**Hand-over note after the visit: low robot for moving storage racks**

We sell to warehouse integrators and small factories from a catalogue. They want a battery robot that drives under a loaded rack, jacks it up and carries it to a picker, so that people stop walking. Expect 1,000 a year, at a middle price.

**Racks.** 900 mm square, up to 600 kg, centre of gravity up to 1.0 m high. Four corner legs stand 800 mm apart inside. The rack rests on two cross-bars 660 mm apart, with 280 mm clear under them. Its feet must come at least 20 mm off the floor, within 4 s. Each rack gets a code label underneath, placed wherever the robot wants it. Integrators will bolt their own rack stops to the robot's top.

**Floor.** Racks stand on a 1,000 mm grid with a floor code at each point. The robot must turn on the spot within a 1,000 mm circle, and the rack must keep its heading meanwhile, because there is no room for its corners to swing. Sills and joints reach 4 mm. Indoors, dry, dusty, 5 to 40 °C.

**Duty.** At least 1.8 m/s empty and 1.2 m/s loaded. It moves for half the shift, and half of that loaded. Six hours on a charge, then back to full within two hours at our 48 V, 20 A dock. Some sites have light mezzanines, so no more than 160 kg empty.

**Safety.** People walk in the same aisles; ISO 3691-4 applies.

**Making it.** We mill, turn, saw, weld, laser-cut, fold, paint and assemble ourselves. Our suppliers do castings of all kinds, forgings, extrusions, mouldings in plastic and rubber, gears, springs, heat treatment, plating and circuit boards.

## Design

**What a 280 mm gap and a 1,000 mm cell allow**

I set the lowered height at 250, which leaves 30 under the bars. A stroke of 60 then lifts the feet 30 off the floor. In plan, 950 x 650 with rounded corners sweeps a 994 circle. Lifted mass is 600 kg plus about 50 for the plate and its frame, or 6.4 kN. Rolling mass is 732 kg.

A loaded stop at 0.5 m/s² from 1.5 m/s takes 1.5² / (2 x 0.5) = 2.25 m, so the robot must see further than that. The same stop moves the effective load forward by 0.5 / 9.81 x 1,000 = 51 mm.

**Turning the robot but not the rack**

Four roller wheels or two steered wheels would move the body sideways without turning it. Either takes at least four motors, and small rollers meet every 4 mm joint. Two fixed wheels that turn the body, and a plate that turns the other way, need three.

The plate rides on a bought toothed ball ring, 174 teeth of module 2, driven by a pinion of 29. With a 30:1 right-angle reducer that makes 180:1. A 1.27 N m servo gives 1.27 x 180 = 229 N m before losses, rated at 180. The rack's inertia is 600 x (0.9² + 0.9²) / 12 = 81 kg m², so correcting its heading at 1 rad/s² takes 81 N m.

**Keeping grip on an uneven floor**

A rigid body on two wheels and four castors leaves the drive wheels hanging over a hollow. Sprung wheels keep contact, but their grip doesn't grow with the load. I split the chassis instead. The front section carries the drive wheels and two castors; the rear one carries the lift and two castors. They hinge 150 ahead of the axle.

With castors 328 before and behind the axle, the hinge takes 328 / 478 = 69% of the load, and the wheels take 178 / 328 of that: 37%, or 2.2 kN. Speeding up loaded, at 0.3 m/s² against 2% rolling loss, takes 732 x (0.3 + 0.2) = 366 N. A 4 mm bump under the wheels turns the hinge about 1°; rubber rings stop it at 2.1°.

**Sixty millimetres of lift in a flat body**

Four screw jacks would carry 1.6 kN each, but they need a belt to keep them in step, laid round a floor that the battery and drivers want. I use two cross shafts with 70 mm rockers, joined by tie rods, and four upright links. The frame stays level with one motor.

A 30 mm crank drives the rear shaft through a rod. At mid-stroke it needs about 6,377 x 0.030 = 191 N m. The servo gives 1.27 x 280 = 356 before losses, and the reducer stands 450. The crank swings 149°; at 3,000 / 280 = 10.7 rpm that is 2.3 s plus ramps. Both ends lie near dead centre, so the plate starts and stops gently, and the motor brake holds it. But it meets the bars at mid-stroke, where it is fastest, at 30 x 2π x 10.7 / 60 = 34 mm/s; the controller must slow it there.

The rod pushes with up to 7.1 kN. The crank has its own 95 x 120 x 13 ball bearing right beside the rod, because the reducer's output bearings are rated at only 5 kN. Rockers are forged C45, which suits 4,000 a year. Links and rods are 15 mm S355, laser-cut and bored. Hardened pins run in dry lined bushes, which need no grease in the dust. Two 25 mm guide rods take side forces.

**Plate, frame and castings**

The top plate is 8 mm S355, 875 x 590, so that both cross-bars lie on it. Each bar puts 2,943 N about 158 outside the ring's edge: 2,943 x 158 / (590 x 8² / 6) = 74 MPa averaged across the width. The round ring concentrates it; I estimate 164 of 355 MPa.

Both chassis sections and the lift frame are gravity die castings in A356, heat treated and then milled. A thousand a year pays for the dies, and ribs can rise where the linkage leaves room. A floor of about 0.5 m² weighs 11 kg in 8 mm aluminium; in 6 mm steel it would weigh 24.

**Wheels and drives**

Each 180 mm wheel has a 750 W servo and a 14:1 wheel reducer, partly inside the wheel. That gives 3,000 / 14 = 214 rpm, or 2.0 m/s. The 366 N worked out above ask 366 x 0.09 / 2 = 16 N m a wheel, against 30 rated and 90 peak. A sand-cast iron rim carries a moulded polyurethane tyre. The drive comes out sideways through a window in its arm.

**Being safe among people**

A laser scanner looks ahead, and bumpers with tape switches cover both ends. The scanner's range isn't specified yet; it must cover the 2.25 m and the reaction time. Two stop buttons and these sensors feed a safety relay, which brakes the motors and then removes their torque. Two switches on the lift tell it when to hold the loaded speed. Covers are moulded in PC-ABS and ABS. A skirt hides the gears, a sheet guard the crank.

**Power and leads**

A 48 V, 24 Ah lithium iron phosphate pack sits at the rear. Of the fifty-six leads, the long ones run through saddles, with slack at the hinge. The lift frame's four hang in one loop. Code readers look down on the spin axis and up through the plate; nothing on the plate is wired, so it turns without a slip ring.

**Assembly and service**

The two sections are fitted with castors and pinned together first. Cross shafts and lift drive are built on the bench and bolted in. Battery, control tray and wheel drives follow, then the lift frame, harness, covers, wheels and plate. To take out the battery, one turns the plate and removes the rear deck and a strap. That is slow, and acceptable because the robot charges at a dock.

**Check against the brief**

- Payload 600 kg: the drives meet it, with 191 of 356 N m for the lift and 16 of 30 a wheel. The linkage's shafts, pins and keys have still to be worked out for the rod's 7.1 kN. The plate, and the front casting's floor under the drive arms, are to be tested. At 20 thick I estimate 93 MPa in that floor in cornering, and handbooks give the alloy only about 90 in reversed fatigue. So it is 25 thick, which gives about 93 x (20 / 25)² = 60 MPa. The bolts' counterbores, 14 deep, aren't in that sum and must be. The extra 5 lie underneath, still 20 above the ground.
- Clearance: met, 250 under 280, and 650 wide between legs 800 apart.
- Feet 20 off the floor: met, 30 less about 3 of plate sag.
- Lift within 4 s: met, about 3 s, with 1 left for slowing at the bars.
- Turning circle: met on paper, 994. That leaves only 3 all round for drift off the spot, which is to be tested.
- Rack keeps its heading: met while the body spins at no more than 3,000 / 180 = 16.7 rpm, or 100° a second; accuracy to be tested.
- Speed: met, 2.0 m/s empty and 1.5 loaded.
- Centre of gravity 1.0 m high: met if it lies within 50 of the plate's axis. A quick stop then brings it to 101, and the hinge, where the rear section starts to tip, is at 150. Integrators must load racks evenly, which has still to be agreed with them. A power cut drops the spring brakes at speed; that harder stop is to be tested. Brakes as strong as the wheels' rated 30 N m would make it 2 x 30 / 0.09 / 732 + 0.2 = 1.1 m/s² and carry the load past the hinge, so the servos are specified with brakes of 10 N m a wheel, which gives 0.5. That is 10 / 14 = 0.7 N m at the motor, and whether the servo can be had with so weak a brake is still to be checked.
- Sills of 4 mm: met forward at 0.3 m/s, with 33 J in hand against about 9 J (2.2 kN x 4 mm) to lift the load at the drive wheels, the most at any axle. Missed in reverse: 0.1 m/s would give only 3.7 J even when loaded, and the 0.05 allowed below gives only 0.9. That stays open: the route software must turn the robot round to cross sills nose first, and let it reverse only into its dock, empty and over a floor without sills. The buyer hasn't yet been heard on such a floor.
- Six hours: to be tested. The pack allows 1,152 / 6 = 192 W; rolling takes 67 W on average, before losses, lifts and electronics.
- Recharge in two hours: to be tested; 24 / 20 = 1.2 h plus the taper.
- Mass: met on paper. 160 kg is allowed and 132 specified, but my sum of the pieces comes nearer 147, so the first one must be weighed.
- Rack stops: met, with fourteen M8 and twelve M4 threads in the plate.
- Rack label: it goes over the reader, 234 behind the plate's axis and 20 to the left; reading is to be tested.
- ISO 3691-4: to be tested. Only a bumper senses people behind the robot, so the controller holds reverse to 0.05 m/s. A loaded stop from there takes 2.5 mm, and the bumper gives about 11 after its switch closes; the other 8.5 give 0.17 s for reaction. From 0.1 m/s the stop would take 10 mm and leave almost nothing.
- Dust and 5 to 40 °C: sealed bearings and dry bushes; to be tested.
- Price: not costed.

One more weak spot: the front section can't roll sideways, so a hollow under one wheel costs that wheel grip. Whether a 4 mm joint does that must be worked out; if so, the castors at both ends need springs, since the hinge lets neither section roll without the other.

Two bought parts still hold up the release: a supplier has to confirm the wheel servo with a brake of 0.7 N m, and the scanner's range has to be specified. So do the sums left open above: the linkage, the counterbored floor under the drive arms, and the hollow under one wheel.

design.py (build123d, millimetres) builds the pieces and their assembly, and ends with product, the parts list, where each made piece names the folder of its shop programs. Its other words: bodies: what moves as one, the first standing still; joins: how the copies of a body hold; joints: a tree, each at 0 in the pose drawn; stops: copies that meet at the end of a range; loops: pins that close a linkage; couples: gears, screws, belts and cables; rolls: how it runs on the floor; cables: drawn only; order: each copy with the way it comes from, and how far; show: about six seconds of the product at work; along: threaded on before the wire is fixed; carries: the load of its use; yearly: how many are made in a year; spec: the ratings, loads, sizes and flows of such a product; drives: what moves each axis; tools: tool points with their payload. Part 1 of 5:

FILE: design.py
"""Low-profile jacking robot for 600 kg racks. The nose is at -y, the left wheel at +x, the origin on the floor between the wheels."""
import math
from functools import cache

from build123d import *


UP = (Align.CENTER, Align.CENTER, Align.MIN)
DOWN = (Align.CENTER, Align.CENTER, Align.MAX)
SIDES = (1, -1)  # left, right
FRONT, REAR = -1, 1


def sin(degrees):
    return math.sin(math.radians(degrees))


def cos(degrees):
    return math.cos(math.radians(degrees))


def tan(degrees):
    return math.tan(math.radians(degrees))


def both(*points):
    """Each point and its mirror image in the robot's middle plane."""
    return [(side * x, *rest) for x, *rest in points for side in SIDES]


def ring(radius, count, start=0):
    return [(radius * cos(start + 360 * k / count), radius * sin(start + 360 * k / count)) for k in range(count)]


def grid(across, along, at=(0, 0)):
    return [(at[0] + i * across / 2, at[1] + j * along / 2) for j in SIDES for i in SIDES]


# ---- Heights
CLEARANCE = 25
SILL = 58  # top of the chassis edge and of the bumpers
SHOULDER = 164  # where the shells begin to slope in
DECK = 176
HUMP = 214  # top of the shroud and of the rear deck
HEIGHT = 250  # plate top, lowered
STROKE = 60
RAISED = 50
WHEEL_D = 180
AXLE_Z = WHEEL_D / 2

# ---- Outlines in plan: half width, distance to the end, radius of the bow, corner radius
BUMPER_PLAN = (325, 475, 626, 75)
SHELL_PLAN = (319, 463, 560, 110)
CHASSIS_PLAN = (316, 452, 600, 108)  # its bow stands back, so that the bumper has room to give
DECK_PLAN = {FRONT: (310, 436, 560, 105), REAR: (312, 445, 560, 100)}
HUMP_PLAN = (309.5, 354, 1500, 26)
PLATE_PLAN = (295, 437.5, 570, 75)

# ---- Mouldings
WALL = 3
DRAFT = 1.5
SEAM = 0.5  # gap between mouldings
DECK_PLAY = 0.9  # all round a deck in its rebate, for the scatter of two large mouldings
SHUT_OFF = 4  # the lean of an edge along which the two halves of a mould shut
LEDGE = 14  # the shell's flange under the deck
SPLIT_Y, SPLIT_GAP = -11, 7  # where the two sections' decks part
ARCH_R, ARCH_IN, ARCH_LAP = 118, 97, 0.2
ARCH_CUT = [(108, SILL - 1), (84, DECK + 1)]  # the shells' ends behind the arches
NOSE_HALF, NOSE_SLOPE = 72, 28  # the brow's unbevelled middle
BROW_Z, BROW_BEVEL = 143, (7, 2)
CHIN = (110, 64, 103)  # half width above and below, height of its lower edge
PANEL_HALF = 287
KERB_Z, KERB_Y, KERB_X = 78, -176, 232  # the chassis wall that shows at the front corners
KERB_REBATE = (6, 1.2)  # frames that wall beside the fascia: wide and deep
NUMBER_PANEL, NUMBER_AT, NUMBER_DEEP = (150, 70), (215, 94), 0.9  # sunk field on each side of the rear shell; its lower edge; it runs out upward
FACET_ANGLE, FACET_DEEP, FACET_Z = 33, 2.2, 94  # flats on the shell's corners
SCREEN, SCREEN_Z, SCREEN_LAP, LENS_T = (92, 46), 143, 4, 1
SHROUD = [(48, -347), (205, -211), (205, -122), (247, -15)]  # foot of the faceted shroud
SHROUD_DRAFT = 5
WELL_R = 237  # opening for the lift
WELL_FRONT = [(92, -258), (192, -209), (192, -118)]
WELL_REAR, WELL_REAR_R = (145, 308), 40
HUMP_BEVEL = (8, 9)
SCANNER_Y, SCANNER_HOLE = -405, (72, 68)
SCANNER_LID_SCREWS, SCANNER_CAP = grid(47, 47, (0, SCANNER_Y)), 5
STRIP_R, STRIP_Y, STRIP_W, STRIP_T, STRIP_SPAN = 690, -408, 12, 0.5, (7, 20.5)
HATCH, HATCH_AT, HATCH_T, HATCH_HOLE = (72, 116), (236, 225), 2, (56, 80)
HATCH_LIP, HATCH_BARB, HATCH_ARM, HATCH_CATCH = 1.4, 0.9, 20, 12
HATCH_NOTCH = (16, 4, 1)  # under its rear edge, for a fingernail or a blade
DECK_WELL, DECK_WELL_D = (140, 322), 22
FASCIA_R, FASCIA_Y, FASCIA_CORNER, FASCIA_END, FASCIA_RIM = 615, 461, 268, 376, 14
FASCIA_NOTCH = 222
FASCIA_SCREW, FASCIA_WELL_D = (125, 119), 11
STOP_AT, STOP_MOUTH, STOP_FLOOR_D, STOP_DEEP = (186, 105), (74, 56), 51, 20
TAIL_STOP = (212, 108)  # second stop button and the isolator
BUTTON_AT, BUTTON_PITCH = (-199, 101), (30, 28)
FLAP, FLAP_Z, FLAP_LAP, FLAP_T = (92, 22), 75, 4, 1.5
FLAP_BEAD, FLAP_NOTCH = (0.6, 1.5), (14, 2.5)  # high and long; wide and high, in the lower edge
CHARGE_HOLE, CHARGE_Z, CHARGE_SCREW_X = (96, 40), 96, 66
BUMPER_Z, BUMPER_END, BUMPER_SCREW, BUMPER_SEAT, BUMPER_CBORE = 28, 284, (293, 43), 315.5, (8, 3)
BUMPER_WALL, BUMPER_BULGE, BUMPER_BEVEL = 2.5, 1.2, 3  # its hollow
BUMPER_RIB, BUMPER_GAP = 2.5, 1  # a thin rib stands just off the tape switch: it closes the switch, then folds, and the bumper gives 11 more
BUTTON_HOLE, STOP_HOLE = 19.2, 22.3  # IEC 60947-5-1 panel holes
BUTTONS = grid(*BUTTON_PITCH, BUTTON_AT)

# ---- Plate
PLATE_T, EDGE_BREAK = 8, 0.5
RING_BOLTS, RING_CBORE = ring(315 / 2, 8, 22.5), (15, 4.6)
RING_DOWELS, PLATE_DOWEL_DEEP = ring(315 / 2, 2), 4  # blind, from below
PLATE_M8 = both(*[(280, y) for y in (-300, -100, 100, 300)], *[(200, y) for y in (-200, 0, 200)])
INSERT, INSERT_Y, INSERT_ROWS = (236, 107), 258.5, (231, 289)
INSERT_T, INSERT_SUNK, INSERT_BREAK = 1.5, 1.6, 0.3  # thin, so that the plate keeps its section where it overhangs the ring
INSERT_SCREWS = both(*[(110, y) for y in INSERT_ROWS])
INSERT_HOLE = 4.2  # each countersink runs on into the plate from this size, so that the head bears on the insert
PLATE_M4 = both(*[(187, y) for y in (170, 188, 249, 269)], *[(124, y) for y in INSERT_ROWS])
PLATE_OPENING = 50  # round, and only as large as the rack reader under it needs
WINDOW, WINDOW_X, WINDOW_R, PANE_PLAY = (112, 63), 28, 5, 0.3
WINDOW_Y = INSERT_Y - (INSERT[1] - WINDOW[1]) / 2
VANE_X, VANE_Y, VANE_DROP = 258, (78, 182), 22
VANE_T, VANE_FOOT = 2, (16, 1)  # its blade, and the foot by which it is bonded under the plate

# ---- Wheels, measured outward from the reducer's flange
WHEEL_X = 305
TYRE_SPAN, TYRE_CROWN, TYRE_LIP = (-24, 18), 7, 4
TYRE_KEYS, TYRE_KEY_D = ring(84.5, 12, 15), 10  # notches across the rim, which the tyre fills
RIM_D, RIM_FACE, RIM_BOLTS, RIM_CBORE = 158, 19, ring(142 / 2, 12), (8, 4.5)
DISC_D, DISC_T, DISC_SCREWS, DISC_HOLES = 134.5, 2, ring(61, 3, 90), ring(25, 3, 90)
HUB_D, HUB_FLANGE, HUB_SPIGOT, HUB_PLAY, HUB_POCKET, PILOT = 150, 8, 130, 0.2, 104, 3
WHEEL_FLANGE_D, (HUB_DOWEL, *HUB_BOLTS) = 63, ring(50 / 2, 8)  # ISO 9409-1-50-7-M6

# ---- Holes
PITCH = {3: 0.5, 4: 0.7, 5: 0.8, 6: 1, 8: 1.25}  # ISO 261
CLEAR = {3: 3.4, 4: 4.5, 5: 5.5, 6: 6.6, 8: 9}  # ISO 273
CORE = {3: 2.5, 4: 3.3, 5: 4.2, 6: 5, 8: 6.8}  # tap drills
SMALL_SINK, POINT = 6, 140  # the countersink for a DIN 965 M3 head; the point of a carbide drill
FOOT_THREAD, DISC_THREAD, GUIDE_THREAD, RING_THREAD = 17, 8, 18, 16
CRANK_CBORE, TURN_CBORE = (11, 7), (9, 4)

# ---- Chassis castings; of them only the edge shows
CAST_DRAFT, STOCK, ROOT_R = 2, 2, 2
TEMPER = "T6"  # the foundry solution-treats, quenches and ages the aluminium castings before they are machined
SILL_X, KERB_FLAT = 322, 42
FLOOR_Z, SEAT_Z, PAD_Z, RIM_WALL, RIB, MAIN_RIB = 33, 35, 45, 7, 9, 14
FLAT_RIB_Z, LOW_RIB_Z, MID_RIB_Z, HIGH_RIB_Z, CROSS_RIB_Z = 38, 42, 60, 72, 90  # each as high as what moves over it allows
TONGUE = [(130, -274), (162, -248), (249, -248), (249, -72), (200, -72), (200, 110)]  # the rear section's forward part
SECTION_GAP, SPINE_X, READER_WINDOW, CROSS_RIB_Y = 5, 43, 60, -115
HINGE_Y, LIMIT_Y, PIVOT_Z = -150, -225, 95  # chassis hinge and its stop pins
ROCK, HARD_ROCK = 2.1, 2.8  # its travel to the rubber rings, and on to the metal stop
CHEEK_X, CHEEK_Y, CHEEK_Z, CHEEK_WALL, CHEEK_STOCK = (182, 244), (-243, -108), (76, 120), 14, 1.2  # a box, so that each pin lies in two walls
HINGE_D, HINGE_HEAD, HINGE_PLAY, HINGE_SCREW = 25, (32, 4), 0.25, (6, 12)
CASTOR_AT, CASTOR_Z, ROOF_Z, CORNER_Z, POCKET_D, CASTOR_BOLTS = (218, 328), 78, 86, 76, 110, 48
CASTOR_D, CASTOR_TRAIL, CASTOR_PLATE, CASTOR_SEAT = 60, 18, 62, 100
BOSS_D, SLIM_BOSS_D, PILLAR, SHORT_PILLAR, FOOT_CBORE = 14, 11, 125, 84, (15, 9)
ARM_X, ARM_T, ARM_FOOT, ARM_HEAD = 255, 20, (-250, -125), (120, 25)
ARM_WINDOW, ARM_NOTCH = 83, (24, 66)  # a wheel drive comes out from the side: the servo passes the window, and its motor lead the notch, beside the encoder hood
ARM_BOLTS, ARM_DOWELS = (-212, -187, -137), (-238, -162)  # a dowel stands at the toe, where the floor bends most and must stay whole underneath
ARM_RAFT_AT, ARM_RAFT = (275, -255), (74, 66)  # thick floor that joins the arm's pad to the castor's boss and the sill
ARM_SOLE_AT, ARM_SOLE, SOLE_T = (286.5, -200), (64, 164), 5  # thickens the floor from below, all along the arm's foot and on toward the castor
LIMIT_RING, LIMIT_BORE, LIMIT_LAND = (33, 7), 24, 8  # rubber ring on each stop pin, and the width of the metal stop
LIMIT_HOLE, HARD_HOLE = [round(d + 2 * (HINGE_Y - LIMIT_Y) * sin(angle), 1) for d, angle in ((LIMIT_RING[0], ROCK), (HINGE_D, HARD_ROCK))]

# ---- Lift
ROCKER_ARM, ROCKER_X, ROCKER_T, HUB_R, EYE_R = 70, 105, 20, 28, 17
ROCKER_HUB, ROCKER_WEB, FORGE_DRAFT, FORGE_STOCK, FORGE_R = (31, 50), (12, 5), 5, 1.5, 3  # radius and length; thickness, and how far it stands back
PIVOT_Y, LUG_Y = (-225, 90), 157.5
LINK, LINK_T, LINK_WAIST = 125, 15, 22
TIE = PIVOT_Y[1] - PIVOT_Y[0]
CRANK_AT, THROW, ROD = (215, 115), 30, 132.5
CRANK_BEARING, BEARING_LANDS = (95, 120, 13), (103, 112)  # ISO 15, size 61819; the rims of its two rings
CRANK_D, CRANK_T, CRANK_COLLAR, CRANK_POCKET, LIFT_FLANGE_D = CRANK_BEARING[0] + 0.02, 25, (101, 2.5), 27, 80
HOUSING_D, HOUSING_RELIEF, HOUSING_BOND, HOUSING_THREAD = 134, (114, 1), 0.04, 14  # the bearing is bonded in where the reducer puts it
CRANK_CIRCLE = 63  # and the pilot of 80, as ISO 9409-1-63 has them
CRANK_BOLTS, CRANK_DOWEL = ring(CRANK_CIRCLE / 2, 8, 22.5)[1:-1], (-CRANK_CIRCLE / 2, 0)
LEVER_X, LEVER_HUB, KEY_LENGTH = 34, 50, 50
SHAFT_D, SHAFT_HALF, KEY = 35, 160, (10, 8, 5)  # DIN 6885 key and its depth in the shaft
KEYWAY_TOP = SHAFT_D / 2 + 3.3  # DIN 6885
END_KEYWAYS = [(side * ROCKER_X, side * (SHAFT_HALF + 6)) for side in SIDES]
LEVER_KEYWAY = (LEVER_X - KEY_LENGTH, LEVER_X)  # two of them, opposite each other
KEY_ANGLE = 45  # the keyways lie midway between a rocker's arms, so that one rocker serves both sides
ROCKER_PINS = both((ROCKER_ARM * sin(KEY_ANGLE), ROCKER_ARM * cos(KEY_ANGLE)))
PIN_D, PIN_HEAD, PIN_PRESS, PIN_TAIL, SHIM = 20, (26, 3.5), 0.03, 2.5, (28, 1)  # DIN 988 shim ring
CIRCLIP = {20: (19, 1.2, 4, 2.6, 3.6), 25: (23.9, 1.2, 4.4, 3, 4.2), 35: (33, 1.5, 5.6, 3.9, 5)}  # DIN 471: groove, thickness, lug, width, gap
CLIP_PLAY = 0.1  # a groove is so much wider than its circlip
BUSH_WALL, SHAFT_BUSH_WALL, CENTRE_D = 1.5, 2, 5
RUN, PRESS, END_PLAY, LEAD = 0.04, 0.04, 0.15, 0.5  # running and press fits, axial play, lead-in chamfers
LINK_JOURNAL = BUSH_WALL + LINK_T + 2 * END_PLAY
PIN_GROOVE = LINK_JOURNAL + SHIM[1]
PIN_END = PIN_GROOVE + CIRCLIP[PIN_D][1] + CLIP_PLAY + PIN_TAIL
HINGE_SEAT = ARM_X + ARM_T + BUSH_WALL + HINGE_PLAY  # the underside of a hinge pin's head
HINGE_GRIP = HINGE_SEAT - CHEEK_X[0]
HINGE_PIN, LINK_PIN = (HINGE_D, HINGE_HEAD, HINGE_GRIP), (PIN_D, PIN_HEAD, ROCKER_T + PIN_GROOVE, ROCKER_T)
BLOCK_T, BLOCK_R, BLOCK_FOOT, BLOCK_BOLT, BLOCK_DOWEL, DOWEL = 24, 27, (88, 18), 35, 14, (6, 16)
BLOCK_THREAD, BLOCK_CHIP_ROOM = 14, 2  # the block bolts' thread in the chassis, and the pitches drilled past it, so that the underside stays closed
DOWEL_SLOT = (8, 6.05)  # of a ring's two dowels one stands in a slot that points at the other: long and wide
DIAMOND, DIAMOND_SHANK = (5.98, 1, 4), 6.02  # head of a diamond pin: over its lands, their width, and across its relieved sides; its shank, p6
BLOCK_X = ROCKER_X - END_PLAY - SHAFT_BUSH_WALL - BLOCK_T / 2
BRACKET_X, BRACKET_FOOT, BRACKET_BOLT, BRACKET_DOWEL = -21, 134, (-58, -33, 33, 58), (-46, 46)
GUIDE_AT, GUIDE_D, GUIDE_LENGTH, GUIDE_SPIGOT, GUIDE_BUSH = (190, 85), 25, 142, (20, 30), (28, 25)
GUIDE_PLAY, GUIDE_FLOAT = 0.08, 1  # the right rod stands in a slot, and is clamped where its bushes put it
GUIDE_SEATS = [GUIDE_AT, *[(side * GUIDE_FLOAT / 2 - GUIDE_AT[0], GUIDE_AT[1]) for side in SIDES]]
TUBE_D, TUBE_SEAT, TUBE_BORE, TUBE_TOP, TUBE_BUSHED, TUBE_BOSS, REST_T = 42, (40, 26), 26, 179, 70, (58, 62), 5
SLEEVE_D, SLEEVE_BORE, SLEEVE_FLOOR, SLEEVE_DEEP = 50, 45, 3, STROKE + 2
GUARD_X, GUARD_Y, GUARD_TOP, GUARD_SCREWS = (34, 68), (170, 282), 170, [(80, 195), (80, 255)]
FRAME_R, FRAME_T, FRAME_HOLE, FRAME_RIB, BEAM_DEEP, LUG_DEEP, WING_ROOT = 180, 12, 108, 24, 32, 28, (150, 60, 34)
GUIDE_BOSS = (SLEEVE_D, 31)  # boss and sleeve make one smooth column, so that no ledge comes down past the edge of the deck's well
FRAME_TAIL, BEAM_X, BEAM_W = (82, 205), ROCKER_X + ROCKER_T / 2, ROCKER_T + 6
TURN_SEAT, CUTTER = 70, 16  # the faced seat of the turn reducer, and the cutter that frees the lugs
LUG_FLANK = 50
LUG_FLANKS = both(*[(x, end * (LUG_Y + 5), EYE_R + 0.5 - LUG_DEEP) for x in (ROCKER_X - CUTTER / 2, ROCKER_X + ROCKER_T + CUTTER / 2) for end in (FRONT, REAR)])
SKIRT_R, SKIRT_NOSE, SKIRT_SPAN, SKIRT_WALL, SKIRT_DRAFT = 187.5, 44, (-62, 21), 2.5, 1
SKIRT_CORNER, SKIRT_END = (122, -204, 27), 25  # its front goes round the rockers
SKIRT_SCREWS, SKIRT_PLAY = both((60, -184), (70, 188)), 2  # the rear two stand in slots

# ---- Plate turn
MODULE, RING_TEETH, PINION_TEETH, BACKLASH = 2, 174, 29, 0.15
PINION_Y = -MODULE * (RING_TEETH + PINION_TEETH) / 2
RING_H, RING_STEP, RING_BORE, RACE_R, INNER_BOLTS, INNER_DOWELS = 24, 4, 117, 143.5, ring(260 / 2, 8), ring(260 / 2, 2, 22.5)
PINION_SPAN, PINION_HUB, PINION_BORE, PINION_RECESS, PINION_KEY = (2, 22), (30, -6), 16, (24, 8), (5, 10.3)
TURN_PILOT, TURN_BOLTS, TURN_DROP, TURN_NECK = 50, ring(70 / 2, 4, 45), 46, 50
ZERO_AT, ZERO_ANGLE, ZERO_THREAD = (193, 51), 25, 10  # the zero switch looks at the vane from the frame's wing, a finger's width inside the deck's well
ZERO_SWITCH, ZERO_SCREWS, ZERO_SEAT = (16, 32, 12), [(4, side * 25.4 / 2) for side in SIDES], (198, 42, 9)
ZERO_HOLES = [(ZERO_AT[0] + x * cos(ZERO_ANGLE) - y * sin(ZERO_ANGLE), ZERO_AT[1] + x * sin(ZERO_ANGLE) + y * cos(ZERO_ANGLE)) for x, y in ZERO_SCREWS]
TURN_HOLES = [(x, y + PINION_Y) for x, y in TURN_BOLTS]

# ---- Drives: IEC 60072 servo flanges and their reducers
BIG_SERVO = dict(side=80, pilot=70, circle=90, screw=6, shaft=19, reach=35, length=150, hoods=[((14, 20, 26), 0, -70), ((9, 14, 20), 0, -142)], lead=-1)
SMALL_SERVO = dict(side=60, pilot=50, circle=70, screw=5, shaft=14, reach=30, length=135, hoods=[((12, 16, 24), -10, -80), ((9, 12, 20), 12, -111)], lead=1)
TURN_RATIO, FLANGE_T = 30, 8
WHEEL_GEAR_X = ARM_X + ARM_T + FLANGE_T  # its flange lies on the outside of the arm
WHEEL_GEAR = dict(ratio=14, servo=BIG_SERVO, body=90, back=78, neck=14, flange=118, circle=109, screw=5, nose=90, reach=WHEEL_X - WHEEL_GEAR_X, output=WHEEL_FLANGE_D, bolts=HUB_BOLTS, dowel=HUB_DOWEL)
LIFT_GEAR = dict(ratio=280, servo=SMALL_SERVO, body=104, back=103, neck=24, flange=132, circle=118, screw=6, nose=100, reach=LEVER_X - CRANK_T - BRACKET_X, output=LIFT_FLANGE_D, bolts=CRANK_BOLTS, dowel=CRANK_DOWEL)
HOUSING_T = LEVER_X - CRANK_COLLAR[1] - BRACKET_X - ARM_T  # from the bracket to the crank's collar

# ---- Where the electrics stand
SHEET = 2
BATTERY, BATTERY_Y, BATTERY_R = (304, 124, 135), 360, 15  # it lifts out behind the plate, once this is turned and the rear deck is off
STRAP_TOP, STRAP_W, STRAP_LEG, STRAP_SCREW_X, STRAP_PAD = 178, 26, 165, 180, 240
CHARGE_Y, CHARGE_FOOT, CHARGE_FOOT_Y = 447, (90, 12), 434
CHARGE_BOLTS = both((35, CHARGE_FOOT_Y))
DRIVER, DRIVER_AT, DRIVER_EARS = (44, 122, 85), [(207, 191), (260, 191)], (24, 133)
CONTACTOR_AT, CONTACTOR_EARS = (-246, 158), 62
CONVERTER, CONVERTER_AT, CONVERTER_EARS = (58, 58, 30), (-241, 222), 68
CHOPPER, CHOPPER_AT, CHOPPER_EARS = (100, 56, 25), (-122, 215), 110  # under the lift drive; the floor is its heat sink
POWER_BOARD, POWER_AT, POWER_HOLES = (108, 134), (-240, 195), (96, 120)
SWITCH_X, SWITCH_SCREWS, SWITCH_W = -166, [(-176, 145), (-176, 161)], 30
NOSE_Y, NOSE_HALF_W, NOSE_FOOT_Y, SHELF_Z, SHELF, NOSE_SCREWS = -428, 136, -388, 132, (70, -372), both((128, -402))
SCANNER, SCANNER_HEAD, SCANNER_TOP, SCANNER_SPINE, SCANNER_SCREWS = 60, 46, 218, (12, 8), grid(44, 26, (0, SCANNER_Y + 8))
ANTENNAS, SHELF_PILLARS = both((42, -384)), both((61, -394))
SHELF_PAD_Z = SHELF_Z - SHEET - SHORT_PILLAR
TRAY_X, TRAY_Y, TRAY_LIP = (-85, 152), (-384, -284), 14
TRAY_SCREWS = grid(215, 64, (33, -334))
CONTROL_BOARD, CONTROL_AT, CONTROL_HOLES, STANDOFF = (140, 84), (8, -334), (130, 74), 8
RELAY, RELAY_AT, RELAY_EARS = (45, 68, 85), (108, -334), 78
RELAY_TERMINALS, RELAY_PITCH, RELAY_ROW = range(-3, 4), 6, 22
PANEL_BOARD, PANEL_AT, PANEL_HOLES = (76, 50), (-60, 86), (66, 40)
SPEAKER, SPEAKER_AT, SPEAKER_HOLES, SPEAKER_PORT = (52, 32), (-123, -322), 42, 40
READER, READER_SCREWS, READER_EYE = (50, 50, 30), grid(40, 40), 36
FLOOR_READER_SCREWS = grid(2 * SPINE_X, 40)
RACK_READER_AT, RACK_RISE, RACK_WEB = (20, 234), 14, 204
RACK_SCREWS = [(RACK_READER_AT[0] + dx, 196) for dx in (-15, 15)]
SERVICE_SCREWS, SERVICE_STANDOFF, SERVICE_FLANGE = both((14, FLAP_Z)), 20, 7  # the socket stands right behind the flap
SERVICE_MOUTH, SERVICE_BACK, SCREEN_LEAD = 9.5, 14, (40, 112)  # from the standoffs
GROMMETS = [SCREEN_LEAD, (0, FLAP_Z)]
BOARD_T, CLINCH_HOLE, STANDOFF_HOLE, EAR_T = 1.6, 5.4, 4.2, 3
SENSOR, SENSOR_GAP = (8, 40), 3
TAPE, TAPE_CAP, TAPE_Z, TAPE_LEAD = (14, 4), 14, 43, (-60, 6)  # switch inside each bumper, round both corners; its solid end caps; the hole for its lead
GROMMET = (12, 8, 16, 2)  # hole, bore, flange and its thickness
SADDLE, CLIP, SADDLE_WIDE, SADDLE_FOOT, SADDLE_WALL, SADDLE_SLOT = (50, 30), (20, 8), 12, 3, 2, 9
LOOP_X, LOOP_APEX, LOOP_TIES = 59, (-172, 150), (28, 12)  # the leads of the lift frame hang in a loop beside the turn servo
RIB_SADDLES, POST_SADDLES, GUARD_SADDLE = [(x, CROSS_RIB_Y) for x in (0, LOOP_X)], both((248, 94)) + [(-140, 266)], (56, 255)
CROSS_SADDLES, FRAME_SADDLE, FRAME_CLIPS = [(-49.5, -79), (170, -79)], (LOOP_X, -112), [(-34, 120), (118, -20)]
FRAME_HANGERS = list(zip([FRAME_SADDLE, *FRAME_CLIPS], (FRAME_RIB, FRAME_RIB, BEAM_DEEP)))
CHEEK_SADDLES = both((sum(CHEEK_X) / 2, CHEEK_Y[1] - CHEEK_WALL / 2))

# ---- What holds the covers
STRIP_SCREWS = both(*[(STRIP_R * sin(angle), STRIP_Y + STRIP_R * (1 - cos(angle))) for angle in (8.5, 19.5)])
DECK_SCREWS = {FRONT: STRIP_SCREWS, REAR: both((CASTOR_AT[0], 277))}
SHELL_PILLARS = {FRONT: STRIP_SCREWS + both((296, -187)), REAR: both((294, 108), (256, 350))}
PILLAR_FLATS, PILLAR_STUD = {4: 7, 6: 10}, 8  # across flats by the stud's thread, and the stud's length
SHELL_LUG, SHELL_LUG_AT, SHELL_LUG_Y = (6, 24), (312, 68), {FRONT: [-135], REAR: [150, 260]}  # behind the shells' lower edges
BACKSTOP, BACKSTOP_BEHIND, BACKSTOP_ASIDE = 70, 6, 26  # posts that take a blow off a stop button's panel, or off the front shell


def behind_recess(x, end):
    angle, r = math.degrees(math.asin(x / FASCIA_R)), FASCIA_R - STOP_DEEP - WALL - BACKSTOP_BEHIND
    return round(r * sin(angle) - BACKSTOP_ASIDE * cos(angle), 1), end * round(r * cos(angle) + BACKSTOP_ASIDE * sin(angle) + FASCIA_Y - FASCIA_R, 1)


BACKSTOPS = {FRONT: [behind_recess(STOP_AT[0], FRONT), *both((303, -255))], REAR: [behind_recess(TAIL_STOP[0], REAR)]}

# ---- Holes in the chassis
BLOCKS = both(*[(BLOCK_X, y) for y in PIVOT_Y])
BLOCK_BOLTS, BLOCK_DOWELS = [[(x, y + side * reach) for x, y in BLOCKS for side in SIDES] for reach in (BLOCK_BOLT, BLOCK_DOWEL)]
BRACKET_AT = (BRACKET_X + ARM_T / 2, CRANK_AT[0])
BRACKET_BOLTS, BRACKET_DOWELS = [[(BRACKET_AT[0], BRACKET_AT[1] + y) for y in along] for along in (BRACKET_BOLT, BRACKET_DOWEL)]
CASTORS = {end: both((CASTOR_AT[0], end * CASTOR_AT[1])) for end in (FRONT, REAR)}
CASTOR_SCREWS = {end: [at for centre in CASTORS[end] for at in grid(CASTOR_BOLTS, CASTOR_BOLTS, centre)] for end in (FRONT, REAR)}
POWER_PILLARS = grid(*POWER_HOLES, POWER_AT)
DRIVER_SCREWS = [at for centre in DRIVER_AT for at in grid(*DRIVER_EARS, centre)]
CONTACTOR_SCREWS = [(CONTACTOR_AT[0] + side * CONTACTOR_EARS / 2, CONTACTOR_AT[1]) for side in SIDES]
CONVERTER_SCREWS = [(CONVERTER_AT[0], CONVERTER_AT[1] + side * CONVERTER_EARS / 2) for side in SIDES]
CHOPPER_SCREWS = [(CHOPPER_AT[0] + side * CHOPPER_EARS / 2, CHOPPER_AT[1]) for side in SIDES]
SPEAKER_SCREWS = grid(SPEAKER_HOLES, SPEAKER_HOLES, SPEAKER_AT)
RELAY_SCREWS = [(RELAY_AT[0], RELAY_AT[1] + side * RELAY_EARS / 2) for side in SIDES]
CONTROL_POSTS, PANEL_POSTS = grid(*CONTROL_HOLES, CONTROL_AT), grid(*PANEL_HOLES, PANEL_AT)
STRAP_SCREWS = both((STRAP_SCREW_X, DECK_WELL[1]))
HINGE_SCREWS = both(*[(CHEEK_X[0] + CHEEK_WALL / 2, y) for y in (HINGE_Y, LIMIT_Y)])
CHEEK_FLANKS = both((CHEEK_X[0] - CUTTER / 2, CHEEK_Y[0] - 12, HINGE_Y + 18), (CHEEK_X[1] + CUTTER / 2, CHEEK_Y[0] - 12, CHEEK_Y[1] + 12))  # x, from, to
FOOT_BOLTS = {FRONT: both(*[(ARM_X + ARM_T / 2, y) for y in ARM_BOLTS]), REAR: BRACKET_BOLTS}
DOWELS = {FRONT: both(*[(ARM_X + ARM_T / 2, y) for y in ARM_DOWELS]), REAR: BLOCK_DOWELS + BRACKET_DOWELS}
ROUND_DOWELS, DIAMOND_DOWELS = DOWELS[FRONT][:2] + DOWELS[REAR][::2], DOWELS[FRONT][2:] + DOWELS[REAR][1::2]  # each foot stands on one of either kind
PADS = {  # faced: middle, size, height
    FRONT: [*[(at, (ARM_T + 4, ARM_FOOT[1] - ARM_FOOT[0] - 4), PAD_Z) for at in both((ARM_X + ARM_T / 2 + 3, sum(ARM_FOOT) / 2))], *[(at, (44, 16), PAD_Z) for at in both((115, -401))],
            *[(at, (14, 15), SHELF_PAD_Z) for at in SHELF_PILLARS]],
    REAR: [*[(at, (BLOCK_T + 2, BLOCK_FOOT[0]), PAD_Z) for at in BLOCKS], (BRACKET_AT, (ARM_T + 2, BRACKET_FOOT), PAD_Z), ((233, DRIVER_AT[0][1] - 1), (100, 142), SEAT_Z)]}
BOSSES = {FRONT: [(at, PAD_Z) for at in SHELL_PILLARS[FRONT][4:] + BACKSTOPS[FRONT] + TRAY_SCREWS],
          REAR: [(at, PAD_Z) for at in SHELL_PILLARS[REAR][:2] + BACKSTOPS[REAR] + POST_SADDLES + POWER_PILLARS + GUARD_SCREWS] + [(CROSS_SADDLES[1], HIGH_RIB_Z)]}
BLIND_THREADS = {  # thread, depth, height of the face, places
    FRONT: [(6, 10, PAD_Z, SHELL_PILLARS[FRONT][:2] + SHELL_PILLARS[FRONT][4:] + BACKSTOPS[FRONT]), (6, 10, SHELF_PAD_Z, SHELF_PILLARS), (4, 10, PAD_Z, TRAY_SCREWS + NOSE_SCREWS)],
    REAR: [(6, 10, PAD_Z, SHELL_PILLARS[REAR][:2] + BACKSTOPS[REAR] + POST_SADDLES),
           (4, 10, PAD_Z, POWER_PILLARS + GUARD_SCREWS), (4, 10, HIGH_RIB_Z, FLOOR_READER_SCREWS + CROSS_SADDLES), (4, 10, CROSS_RIB_Z, RIB_SADDLES), (4, 10, CHEEK_Z[1], CHEEK_SADDLES)]}
THROUGH_THREADS = {  # thread, height of the face, thickness, places
    FRONT: [(6, ROOF_Z, ROOF_Z - CASTOR_Z, SHELL_PILLARS[FRONT][2:4]), (4, FLOOR_Z, FLOOR_Z - CLEARANCE, SPEAKER_SCREWS)],
    REAR: [(6, ROOF_Z, ROOF_Z - CASTOR_Z, SHELL_PILLARS[REAR][2:] + DECK_SCREWS[REAR]), (4, ROOF_Z, ROOF_Z - CASTOR_Z, STRAP_SCREWS), (4, SEAT_Z, SEAT_Z - CLEARANCE, DRIVER_SCREWS),
           (4, FLOOR_Z, FLOOR_Z - CLEARANCE, CONTACTOR_SCREWS + CONVERTER_SCREWS + CHOPPER_SCREWS + SWITCH_SCREWS)]}
FLOOR_THREADS = {end: [at for _, z, thick, places in rows if z - thick == CLEARANCE for at in places] for end, rows in THROUGH_THREADS.items()}  # countersunk from below

# ---- Ribs of the rear section, which close the lift's loop of forces
BATTERY_RIB_Y, BATTERY_PLAY = BATTERY_Y - BATTERY[1] / 2 - 6.5, 0.6  # the ribs that locate the pack
SPINE = [(BLOCK_X - 26, TONGUE[0][1] + 14), (BLOCK_X - 26, -185), (SPINE_X, -35), (SPINE_X, BATTERY_RIB_Y - 4)]  # it spreads out to the front pivot blocks
SPINE_DIP = (150, 195, 61)  # from, to, height: under the lift drive
CROSS_RIBS = [  # y, half length, height, thickness
    (PIVOT_Y[0] + 2, CHEEK_X[0] - 2, LOW_RIB_Z, 2 * MAIN_RIB), (CROSS_RIB_Y, CHEEK_X[0] + 4, CROSS_RIB_Z, MAIN_RIB - 2), (PIVOT_Y[1], GUIDE_AT[0] - 20, LOW_RIB_Z, MAIN_RIB),
    (PIVOT_Y[1], SPINE_X + 24, MID_RIB_Z, RIB), (BATTERY_RIB_Y, CASTOR_AT[0] - 40, HIGH_RIB_Z, RIB)]
SIDE_RIBS = [  # on the left: from, to, height, thickness
    ((BLOCK_X, PIVOT_Y[0]), (BLOCK_X, PIVOT_Y[1]), FLAT_RIB_Z, MAIN_RIB), ((GUIDE_AT[0], HINGE_Y), (GUIDE_AT[0], GUIDE_AT[1] - 20), FLAT_RIB_Z, RIB),
    ((BLOCK_X + 24, PIVOT_Y[1]), (GUIDE_AT[0] - 22, PIVOT_Y[1]), MID_RIB_Z, RIB),
    (*[((BATTERY[0] + RIB) / 2 + BATTERY_PLAY, BATTERY_Y + y) for y in (22, 42)], LOW_RIB_Z, RIB),
    (*[(x, BATTERY_Y + (BATTERY[1] + RIB) / 2 + BATTERY_PLAY) for x in (68, 90)], LOW_RIB_Z, RIB)]
RAFT_Z = PAD_Z - 1.5
RAFTS = [  # the floor is thick between each pad and the main ribs: middle and size
    *[(at, (52, BLOCK_FOOT[0] + 4)) for at in both((BLOCK_X - 4, PIVOT_Y[0] + 2))], *[(at, (72, BLOCK_FOOT[0] + 16)) for at in both((BLOCK_X - 14, PIVOT_Y[1] + 8))],
    ((0, CRANK_AT[0] - 2), (2 * SPINE_X, BRACKET_FOOT + 22))]


# ---- The linkage's pose


def linkage(lift):
    """At this lift: the rockers' angle, the rear rocker's two pins as y and z, the crank's angle and its pin."""
    frame_pin = (LUG_Y, HEIGHT - PLATE_T - RING_H - LUG_DEEP + lift)
    angle = meet((PIVOT_Y[1], PIVOT_Z), ROCKER_ARM, frame_pin, LINK, -1)
    tip, top = [(PIVOT_Y[1] + ROCKER_ARM * cos(a), PIVOT_Z + ROCKER_ARM * sin(a)) for a in (angle, angle + 90)]
    crank = meet(CRANK_AT, THROW, top, ROD, -1)
    return angle, tip, top, crank, (CRANK_AT[0] + THROW * cos(crank), CRANK_AT[1] + THROW * sin(crank))


def bearing(a, b):
    return math.degrees(math.atan2(b[1] - a[1], b[0] - a[0]))


def meet(pivot, arm, far, rod, way):
    """The angle at which an arm on pivot reaches a rod that hangs on far."""
    span = math.dist(pivot, far)
    return bearing(pivot, far) + way * math.degrees(math.acos((arm**2 + span**2 - rod**2) / (2 * arm * span)))


ROCKER_ANGLE, TIP, TOP, CRANK_ANGLE, CRANK_PIN = linkage(RAISED)
FRAME_Z = HEIGHT + RAISED - PLATE_T - RING_H
PLATE_Z = HEIGHT + RAISED
LINK_ANGLE, ROD_ANGLE = bearing(TIP, (LUG_Y, FRAME_Z - LUG_DEEP)), bearing(TOP, CRANK_PIN)
LIFT_ENDS = [tuple(round(size) for size in linkage(lift)[1]) for lift in (0, STROKE)]  # where the switches see the rear link's pin

# ---- Bought parts
CAP_HEAD = {3: (5.5, 2.5), 4: (7, 3), 5: (8.5, 4), 6: (10, 5), 8: (13, 6)}  # ISO 4762: head and key
BUTTON_HEAD = {3: (5.7, 1.65, 2), 4: (7.6, 2.2, 2.5), 8: (14, 4.4, 5)}  # ISO 7380: head, its height and key
SUNK_HEAD = {4: (8.96, 2.5), 5: (11.2, 3)}  # ISO 10642: head and key
SMALL_SUNK_HEAD = (5.5, 2)  # DIN 965 M3
SOCKET, PLUG_GRIP = 10, 7  # IEC 61076 round plugs: a socket's height and the thread engaged
SIGNAL_PLUG, BATTERY_PLUG = dict(d=12, nut=(20, 14), body=19, knee=26, arm=29), dict(d=32, nut=(38, 20), body=32, knee=38, arm=45)  # angled
POWER_PLUG, DRIVER_PLUG, LATCH = (30, 14, 30), (22, 8, 22), (1.2, 0.6)  # rectangular latching plugs; a latch's arm and barb
SERVO_FLANGE, SERVO_CAP = 10, 28
DRIVER_SOCKETS = {"safety": (DRIVER_PLUG, -54), "bus in": (DRIVER_PLUG, -42), "encoder A": (DRIVER_PLUG, -30), "motor A": (POWER_PLUG, -15), "motor B": (POWER_PLUG, 3),
                  "encoder B": (DRIVER_PLUG, 18), "bus out": (DRIVER_PLUG, 30), "supply": (POWER_PLUG, 48)}  # in one row
STOP_LABEL, STOP_COLLAR, STOP_HEAD, STOP_BODY, STOP_TRAVEL = (50, 0.8), (29, 9), (30, 12), 34, 4
PUSH_BARREL, PUSH_HEAD, PUSH_BUTTON, PUSH_TRAVEL, PUSH_DEPTH = 19, (22, 2), 14.5, 2.5, 22
PUSH_TAGS = (4.75, 7)  # the radius that the solder tags stand on, and their length
ISOLATOR_STUDS = (10, 13)  # how far those of each pole stand from the middle
CASTOR_PLATE_T, CASTOR_RACE, CASTOR_WHEEL, CASTOR_WEB = 7, (56, 6), 19, 8
CONTACTOR_BODY, CHARGE_PAD, CHARGE_ANCHOR, GUIDE_WASHER = (44, 58), (34, 28, 23), 2, (8.4, 25, 5)

# ---- Connectors on the boards: the middle of each, and on the power board the way that its lead leaves, if not upward
POWER_PORTS = {"minus": (-12, 57, 90), "charger": (-32, 57, 90), "pack signals": (6, 60.5, 90), "driver 1": (39, 43, 0), "driver 2": (39, 19, 0), "upper switch": (-44, -32, None),
               "lower switch": (-44, -41, None), "relay": (-44, -23, None), "control": (-28, -60, -90), "converter": (-3, -59, -90), "pack": (14, -58, -90), "bus": (32, -57, -90)}
CONTROL_PORTS = {"power": (-47, 34), "rack reader": (-25, 36), "floor reader": (-9, 36), "zero switch": (6, 36), "drivers": (44, 36), "relay": (62, 8), "panel": (-45, -36),
                 "service": (-6, -36), "scanner": (22, -36), "aerial 2": (-61, -20), "aerial 1": (48, -35)}
PANEL_PORTS = {"button 1": (26, -11), "button 2": (26, -4), "button 3": (26, 3), "button 4": (26, 10), "speaker": (14, -20), "control": (-12, -20), "screen": (-18, 20)}


# ======== Sketches and bodies that several pieces share


def corner_centre(outline):
    half, end, bow, corner = outline
    return half - corner, end - bow + math.sqrt((bow - corner) ** 2 - (half - corner) ** 2)


def plan(outline, z, end, inset=0, back=40):
    """One end of an outline in plan: straight sides, round corners and a bow. It runs on past the middle by back."""
    cx, cy = corner_centre(outline)
    half, tip, bow, corner = (size - inset for size in outline)
    tx = cx * bow / (bow - corner)
    ty = tip - bow + math.sqrt(bow**2 - tx**2)
    with BuildSketch(Plane.XY.offset(z)) as sketch:
        with BuildLine():
            Polyline((-half, end * cy), (-half, -end * back), (half, -end * back), (half, end * cy))
            RadiusArc((half, end * cy), (tx, end * ty), -end * corner)
            ThreePointArc((tx, end * ty), (0, end * tip), (-tx, end * ty))
            RadiusArc((-tx, end * ty), (-half, end * cy), -end * corner)
        make_face()
    return sketch.sketch


def figure(points, plane=Plane.XY, radius=0, inset=0):
    """A polygon with round corners, drawn smaller by inset."""
    turn = math.copysign(1, sum(a[0] * b[1] - a[1] * b[0] for a, b in zip(points, points[1:] + points[:1])))
    corners = []
    for before, at, after in zip(points[-1:] + points, points, points[1:] + points[:1]):
        u, v = (Vector(at) - Vector(before)).normalized(), (Vector(after) - Vector(at)).normalized()
        corners.append((Vector(at) + Vector(-u.Y - v.Y, u.X + v.X) * (turn * inset / (1 + u.dot(v))), turn * u.cross(v).Z))
    with BuildSketch(plane) as sketch:
        Polygon(*[(p.X, p.Y) for p, _ in corners[:: int(turn)]], align=None)
        for p, bend in corners if radius else []:
            fillet(sketch.vertices().sort_by_distance(p)[0], radius - math.copysign(inset, bend))
    return sketch.sketch


def mirrored(points):
    """A closed outline from its left half."""
    return points + [(-x, y) for x, y in reversed(points)]


def oblong(size, plane=Plane.XY, radius=3, inset=0, at=(0, 0)):
    with BuildSketch(plane) as sketch:
        with Locations(at):
            RectangleRounded(size[0] - 2 * inset, size[1] - 2 * inset, radius - inset)
    return sketch.sketch


def discs(points, d, plane=Plane.XY):
    with BuildSketch(plane) as sketch:
        with Locations(*points):
            Circle(d / 2)
    return sketch.sketch


def level(z):
    return Plane.XY.offset(z)


def facing(y):
    """The plane across the robot at y, seen from the front."""
    return Plane.XZ.offset(-y)


def lean(z):
    return (z - SILL) * tan(DRAFT)


# ======== Shells


@cache
def shell_wall(end, inset=0, top=HUMP):
    """The shells' drafted side wall, carried on upward."""
    with BuildPart() as body:
        loft([plan(SHELL_PLAN, z, end, inset + lean(z)) for z in (SILL - 10, top)], ruled=True)
    return body.part


@cache
def shell_skin(end, wall=0):
    """A shell's outside, or with wall the room in it."""
    top, (cx, cy) = DECK - 2 * wall, corner_centre(SHELL_PLAN)
    with BuildPart() as body:
        loft([plan(SHELL_PLAN, SILL - wall, end, wall + lean(SILL - wall)), plan(SHELL_PLAN, SHOULDER - wall * 0.7, end, wall + lean(SHOULDER - wall * 0.7)),
              plan(DECK_PLAN[end], top, end, wall * 0.3)], ruled=True)
        if end == FRONT:
            with BuildPart():  # over the screen the brow rises unbevelled
                half, foot = NOSE_HALF + wall, SHOULDER - 6
                run = NOSE_SLOPE * (top - foot) / (DECK - SHOULDER)
                extrude(figure(mirrored([(half + run, foot - wall), (half, top)]), facing(-400)), amount=80)
                add(shell_wall(end, wall), mode=Mode.INTERSECT)
        for side in SIDES:  # corner flats
            out = Vector(side * cos(FACET_ANGLE), end * sin(FACET_ANGLE), 0)
            at = Vector(side * cx, end * cy, FACET_Z - wall) + out * (SHELL_PLAN[3] - lean(FACET_Z - wall) - FACET_DEEP - wall)
            with Locations(Plane(at, x_dir=(out.Y, -out.X, 0), z_dir=out + Vector(0, 0, tan(DRAFT)))):
                with Locations((0, -50, 0)):
                    Box(60, 100, 10, align=UP, mode=Mode.SUBTRACT)
    return body.part


def deck_outline(end, z, inset):
    with BuildSketch(level(z)) as sketch:
        add(plan(DECK_PLAN[end], 0, end, 1.2 + inset))
        if end == FRONT:
            with BuildSketch():
                add(figure(mirrored([(NOSE_HALF - 2, -400), (NOSE_HALF - 2, -480)]), inset=inset))
                add(plan(SHELL_PLAN, 0, end, lean(DECK) + WALL + 2 + inset), mode=Mode.INTERSECT)
    return sketch.sketch


def panel_outline(end):
    """Left half of the opening for the fascia or the tail panel, seen along y."""
    side = [(PANEL_HALF + 1.5, SILL - 10), (PANEL_HALF, BROW_Z)]
    return side + [(CHIN[0], BROW_Z), CHIN[1:]] if end == FRONT else side


def screen_recess():
    with BuildPart() as recess:
        extrude(oblong(SCREEN, facing(-450), 6, at=(0, SCREEN_Z)), amount=40)
        add(shell_wall(FRONT, LENS_T), mode=Mode.SUBTRACT)
        loft([oblong(SCREEN, facing(y), 6, SCREEN_LAP + (y + SHELL_PLAN[1] - WALL) * tan(1), (0, SCREEN_Z)) for y in (-450, -490)], ruled=True)
    return recess.part


def panel_opening(end, reach=500):
    with BuildPart() as body:
        extrude(figure(mirrored(panel_outline(end)), facing(end * 350), 6), amount=reach - 350, dir=(0, end, 0))
    return body.part


def shell_ends(end, reach=330):
    """Where a shell ends behind the arches, and at the front above the chassis wall."""
    with BuildPart() as body:
        with BuildSketch(Plane.YZ):
            add(figure(mirrored(ARCH_CUT)))
            if end == FRONT:
                add(figure([(KERB_Y + 4, SILL - 1), (KERB_Y + 1, KERB_Z + 1), (-400, KERB_Z + 1), (-400, SILL - 1)]))
        extrude(amount=reach, both=True)
    return body.part


def shell(end):
    pillars = SHELL_PILLARS[end]
    cy = corner_centre(SHELL_PLAN)[1]
    with BuildPart() as body:
        add(shell_skin(end))
        add(shell_skin(end, WALL), mode=Mode.SUBTRACT)
        extrude(deck_outline(end, DECK - WALL, 0), amount=2 * WALL, mode=Mode.SUBTRACT)  # rebate for the deck
        with BuildSketch(level(DECK - 2 * WALL)):
            add(deck_outline(end, 0, LEDGE))
            for x, y in pillars:  # tabs that lie on the pillars
                with Locations((x + math.copysign(20, x), y) if abs(y) < cy else (x, y + end * 20)):
                    SlotCenterToCenter(40, 22, rotation=0 if abs(y) < cy else 90, mode=Mode.SUBTRACT)
        extrude(amount=2 * WALL, mode=Mode.SUBTRACT)
        add(panel_opening(end), mode=Mode.SUBTRACT)
        add(shell_ends(end), mode=Mode.SUBTRACT)
        with Locations(*[(x, y, DECK - WALL) for x, y in pillars if (x, y) not in DECK_SCREWS[end]]):
            CounterSinkHole(CLEAR[4] / 2, SUNK_HEAD[4][0] / 2, WALL, 90)
        with Locations(*[(x, y, DECK - WALL) for x, y in pillars]):
            Hole(CLEAR[4] / 2, WALL)
    return body.part


def bevelled(z):
    """The front shell's wall, with a bevel whose lower edge lies at z."""
    wide, deep = BROW_BEVEL
    with BuildPart() as body:
        loft([plan(SHELL_PLAN, z + k * wide, FRONT, lean(z + wide) + deep * (1 - k)) for k in (-0.2, 2)], ruled=True)
        extrude(plan(SHELL_PLAN, z + 2 * wide, FRONT, -deep), amount=DECK - z)
    return body.part

def brow_bevel():
    """What the bevel takes from the edge over the fascia."""
    wide, deep = BROW_BEVEL
    with BuildPart() as body:
        extrude(figure(mirrored([(PANEL_HALF, CHIN[2] - 1), (PANEL_HALF, BROW_Z + wide + 2)]), facing(-340)), amount=140)
        add(bevelled(BROW_Z), mode=Mode.SUBTRACT)
        with BuildPart(mode=Mode.SUBTRACT):
            add(bevelled(CHIN[2]))
            for side in SIDES:
                low, high = [Vector(side * x, SHELL_PLAN[2] - SHELL_PLAN[1] - math.sqrt((SHELL_PLAN[2] - lean(z) - deep + 0.3) ** 2 - x**2), z) for x, z in (CHIN[1:], (CHIN[0], BROW_Z))]
                along, out = (high - low).normalized(), Vector(side * (CHIN[0] + CHIN[1]) / 2, -SHELL_PLAN[2], 0).normalized()
                with Locations(Plane(low, x_dir=along, z_dir=(out * wide + along.cross(out) * side * deep).cross(along).cross(-along))):
                    Box(400, 400, 200, align=UP, mode=Mode.SUBTRACT)
    return body.part


def make_front_shell():
    with BuildPart() as body:
        add(shell(FRONT))
        add(brow_bevel(), mode=Mode.SUBTRACT)
        add(screen_recess(), mode=Mode.SUBTRACT)
    return body.part


def make_rear_shell():
    with BuildPart() as body:
        add(shell(REAR))
        for side in SIDES:
            y, z = NUMBER_AT
            floor = Plane((side * (SHELL_PLAN[0] - lean(z) - NUMBER_DEEP), y, z), x_dir=(0, side, 0), z_dir=(side, 0, tan(0.5)))
            extrude(oblong(NUMBER_PANEL, floor, 8, at=(0, NUMBER_PANEL[1] / 2)), amount=WALL, mode=Mode.SUBTRACT)
        extrude(oblong(BATTERY[:2], level(DECK - 2 * WALL), BATTERY_R, -2, (0, BATTERY_Y)), amount=WALL, mode=Mode.SUBTRACT)  # the battery lifts out past the ledge
    return body.part


# ======== Decks with their halves of the wheel arches


def drum(wall=0):
    """Seen along x. Under the axle, where the mould parts, it falls away at once."""
    r = ARCH_R - wall
    with BuildSketch(Plane.YZ) as sketch:
        with BuildLine():
            ThreePointArc((r, AXLE_Z), (0, AXLE_Z + r), (-r, AXLE_Z))
            knee = (r * cos(2 * SHUT_OFF), AXLE_Z - r * sin(2 * SHUT_OFF))
            arc = ThreePointArc((-knee[0], knee[1]), (0, AXLE_Z - r), knee)
            Line((-r, AXLE_Z), arc @ 0)
            Line(arc @ 1, (r, AXLE_Z))
        make_face()
    return sketch.sketch


@cache
def barrel(wall=0):
    """The drum over the wheels; its ends lap over the shells."""
    with BuildPart() as body:
        extrude(drum(wall), amount=330, both=True)
        with BuildPart(mode=Mode.INTERSECT):
            extrude(figure(mirrored([(SHELL_PLAN[0] + ARCH_LAP + WALL - wall - lean(z), z) for z in (SILL + SEAM - wall, HUMP)]), Plane.XZ), amount=ARCH_R + 1, both=True)
    return body.part


@cache
def raised_deck(end, wall=0):
    """The shroud or the rear hump, or with wall the room under it."""
    foot, top = DECK - 1 - wall, HUMP - wall
    with BuildPart() as body:
        if end == FRONT:
            outline = mirrored(SHROUD + [(SHROUD[-1][0], 60)])
            loft([figure(outline, level(z), 14, wall + (z - DECK) * tan(SHROUD_DRAFT)) for z in (foot, top)], ruled=True)
        else:
            knee = HUMP - HUMP_BEVEL[1] - wall * 0.4
            inset = (knee - DECK) * tan(SHROUD_DRAFT) + wall
            loft([plan(HUMP_PLAN, foot, end, wall), plan(HUMP_PLAN, knee, end, inset), plan(HUMP_PLAN, top, end, inset + HUMP_BEVEL[0] - wall * 0.6)], ruled=True)
    return body.part


def lift_well(z):
    with BuildSketch(level(z)) as sketch:
        with BuildSketch():
            Circle(WELL_R)
            with Locations((0, SHROUD[-1][1] - 200)):
                Rectangle(600, 400, mode=Mode.SUBTRACT)
        add(figure(mirrored(WELL_FRONT + [(WELL_R - 1, SHROUD[-1][1]), (WELL_R - 30, 20)]), radius=20))
        add(oblong((2 * WELL_REAR[0], WELL_REAR[1]), radius=WELL_REAR_R, at=(0, WELL_REAR[1] / 2)))
    return sketch.sketch


def shell_room(end):
    """Left half of the section that the shells fill under the arches."""
    return [(SHELL_PLAN[0] + ARCH_LAP - lean(z), z) for z in (SILL - 1, SHOULDER + 1)] + [(DECK_PLAN[end][0] + 2.5, DECK - WALL)]


def wheel_opening(r=ARCH_IN):
    with BuildSketch(Plane.YZ) as sketch:
        with Locations((0, AXLE_Z)):
            Circle(r)
        add(figure(mirrored([(r / cos(SHUT_OFF) + (AXLE_Z - z) * tan(SHUT_OFF), z) for z in (SILL - 1, AXLE_Z + r * sin(SHUT_OFF))])))  # straight below the axle
    return sketch.sketch


def deck(end):
    gap = SPLIT_Y + end * SPLIT_GAP / 2
    with BuildPart() as body:
        extrude(deck_outline(end, DECK - WALL, DECK_PLAY), amount=WALL)
        add(raised_deck(end))
        with BuildPart():
            add(barrel())
            extrude(figure(mirrored(shell_room(end)), Plane.XZ), amount=ARCH_R + 1, both=True, mode=Mode.SUBTRACT)
        add(raised_deck(end, WALL), mode=Mode.SUBTRACT)
        add(barrel(WALL), mode=Mode.SUBTRACT)
        extrude(lift_well(DECK - 2 * WALL), amount=60, mode=Mode.SUBTRACT)
        extrude(wheel_opening(), amount=330, both=True, mode=Mode.SUBTRACT)
        extrude(figure([(gap + end, SILL - 1), (gap, HUMP + 1), (-end * 200, HUMP + 1), (-end * 200, SILL - 1)], Plane.YZ), amount=330, both=True, mode=Mode.SUBTRACT)
    return body.part


def make_front_deck():
    with BuildPart() as body:
        add(deck(FRONT))
        extrude(oblong(SCANNER_HOLE, level(DECK), 4, at=(0, SCANNER_Y)), amount=-WALL, mode=Mode.SUBTRACT)
        with Locations(*[(x, y, DECK) for x, y in DECK_SCREWS[FRONT]]):
            CounterSinkHole(CLEAR[4] / 2, SUNK_HEAD[4][0] / 2, WALL, 90)
    return body.part


def make_rear_deck():
    floor = STRAP_TOP
    with BuildPart() as body:
        add(deck(REAR))
        for x, y in both(DECK_WELL):  # screw wells down to the battery strap
            loft([discs([(x, y)], DECK_WELL_D + 5 - 2 * (HUMP - z) * tan(2), level(z)) for z in (floor, HUMP - 1)], ruled=True)
            loft([discs([(x, y)], DECK_WELL_D - 2 * (HUMP - z) * tan(2), level(z)) for z in (floor + WALL, HUMP)], ruled=True, mode=Mode.SUBTRACT)
            extrude(discs([(x, y)], CLEAR[4], level(floor)), amount=WALL, mode=Mode.SUBTRACT)
        for at in both(HATCH_AT):
            extrude(oblong(HATCH_HOLE, level(HUMP), 5, at=at), amount=-WALL, mode=Mode.SUBTRACT)
            for x in (at[0] + side * (HATCH_HOLE[0] / 2 + 1) for side in SIDES):  # lips for the hatch's barbs
                loft([oblong((1.8, HATCH_ARM + 4), level(z), 0.3, (HUMP - WALL - z) * tan(1), (x, at[1])) for z in (HUMP - HATCH_CATCH, HUMP - WALL)], ruled=True)
        with Locations(*[(x, y, HUMP) for x, y in DECK_SCREWS[REAR]]):
            CounterSinkHole(CLEAR[4] / 2, SUNK_HEAD[4][0] / 2, WALL, 90)
    return body.part


def make_hatch():
    half, ramp = HATCH_HOLE[0] / 2 - 0.1, 0.25 - HATCH_CATCH
    with BuildPart() as body:
        extrude(oblong(HATCH, radius=4), amount=HATCH_T)
        chamfer(body.edges().group_by(Axis.Z)[-1], 0.5)
        extrude(oblong((HATCH_NOTCH[0], 2 * HATCH_NOTCH[1]), radius=2, at=(0, HATCH[1] / 2)), amount=HATCH_NOTCH[2], mode=Mode.SUBTRACT)
        for side in SIDES:
            arm = [(half - HATCH_LIP - 0.2, 0), (half, 0), (half, ramp), (half + HATCH_BARB, ramp - HATCH_BARB), (half - 0.5, -HATCH_CATCH - 4), (half - HATCH_LIP + 0.1, -HATCH_CATCH - 4)]
            extrude(figure([(side * x, z) for x, z in arm], Plane.XZ), amount=HATCH_ARM / 2, both=True)  # snap arms, which let go when the hatch is prised up
            with Locations((0, side * (HATCH_HOLE[1] / 2 - 0.9), 0)):
                Box(30, HATCH_LIP, WALL - 0.5, align=DOWN)  # locating ribs
    return body.part


def make_deck_strip():
    """Covers the front deck's screws."""
    span = STRIP_SPAN[1] - STRIP_SPAN[0]
    with BuildPart() as body:
        with BuildSketch():
            SlotArc(CenterArc((0, STRIP_R), STRIP_R, -90 - span / 2 + 0.5, span - 1), STRIP_W)
        extrude(amount=STRIP_T)
    return body.part


# ======== Fascia and tail panel, both drawn facing -y


def fascia_y(x, inset=0):
    return FASCIA_R - FASCIA_Y - math.sqrt((FASCIA_R - inset) ** 2 - x**2)


def on_fascia(x, z, sunk=0):
    """The plane that touches the fascia at x and z, its normal outward."""
    out = Vector(x, fascia_y(x) + FASCIA_Y - FASCIA_R, 0).normalized()
    return Plane(Vector(x, fascia_y(x), z) - out * sunk, x_dir=(-out.Y, out.X, 0), z_dir=out)


@cache
def fascia_face(inset=0):
    """All that lies behind the fascia's bowed face and its two end facets."""
    corner, tip = FASCIA_CORNER - inset * 0.7, PANEL_HALF + 2 - inset * 1.3
    with BuildPart() as body:
        with BuildSketch(level(SILL - 10)):
            with BuildLine():
                ThreePointArc((-corner, fascia_y(corner, inset)), (0, inset - FASCIA_Y), (corner, fascia_y(corner, inset)))
                Polyline((corner, fascia_y(corner, inset)), (tip, 4 - FASCIA_END), (tip, -340), (-tip, -340), (-tip, 4 - FASCIA_END), (-corner, fascia_y(corner, inset)))
            make_face()
        extrude(amount=BROW_Z)
    return body.part


@cache
def fascia_rim(end, wall=0):
    """The panel's outline, drafted along y."""
    outline = [(PANEL_HALF, BROW_Z + 0.4)] + ([(CHIN[0] - 0.2, BROW_Z + 0.4), (CHIN[1] - 0.2, CHIN[2] + 0.4)] if end == FRONT else [])
    foot = [(FASCIA_NOTCH, SILL - 0.4), (FASCIA_NOTCH, KERB_Z + 1), (PANEL_HALF, KERB_Z + 1)] if end == FRONT else [(PANEL_HALF, SILL - 0.4)]
    with BuildPart() as body:
        loft([figure(mirrored(foot + outline), facing(y), 7, wall + SEAM + (-350 - y) * tan(0.6)) for y in (-350, -470)], ruled=True)
    return body.part


def fascia_back():
    with BuildPart() as body:
        extrude(discs([(0, FASCIA_R - FASCIA_Y)], 2 * (FASCIA_R - FASCIA_RIM)), amount=DECK)
        with BuildPart(mode=Mode.INTERSECT):
            Box(2 * (FASCIA_CORNER + 30), 2 * FASCIA_Y, DECK, align=UP)
        with Locations((0, 20 - FASCIA_END, 0)):
            Box(2 * (FASCIA_CORNER + 30), 40, DECK, align=UP)
    return body.part


def stop_recess(x, z, wall=0):
    with BuildPart() as body:
        mouth = oblong((STOP_MOUTH[0] + 2 * wall + 2, STOP_MOUTH[1] + 2 * wall), on_fascia(x, z, -1), STOP_MOUTH[1] / 2 + wall - 1)
        floor = oblong((STOP_FLOOR_D + 2 * wall + 2, STOP_FLOOR_D + 2 * wall), on_fascia(x, z, STOP_DEEP + wall), STOP_FLOOR_D / 2 + wall - 1)
        loft([mouth, floor], ruled=True)
    return body.part


def screw_well(x, z, seat, wall=0):
    """A sunk seat for a screw along y; its floor bears on what stands at seat."""
    with BuildPart() as body:
        floor = seat - (0 if wall else WALL)
        loft([discs([(x, z)], FASCIA_WELL_D + 2 * wall - 2 * (y - fascia_y(x)) * tan(1), facing(y)) for y in (floor, -FASCIA_Y - 5)], ruled=True)
    return body.part
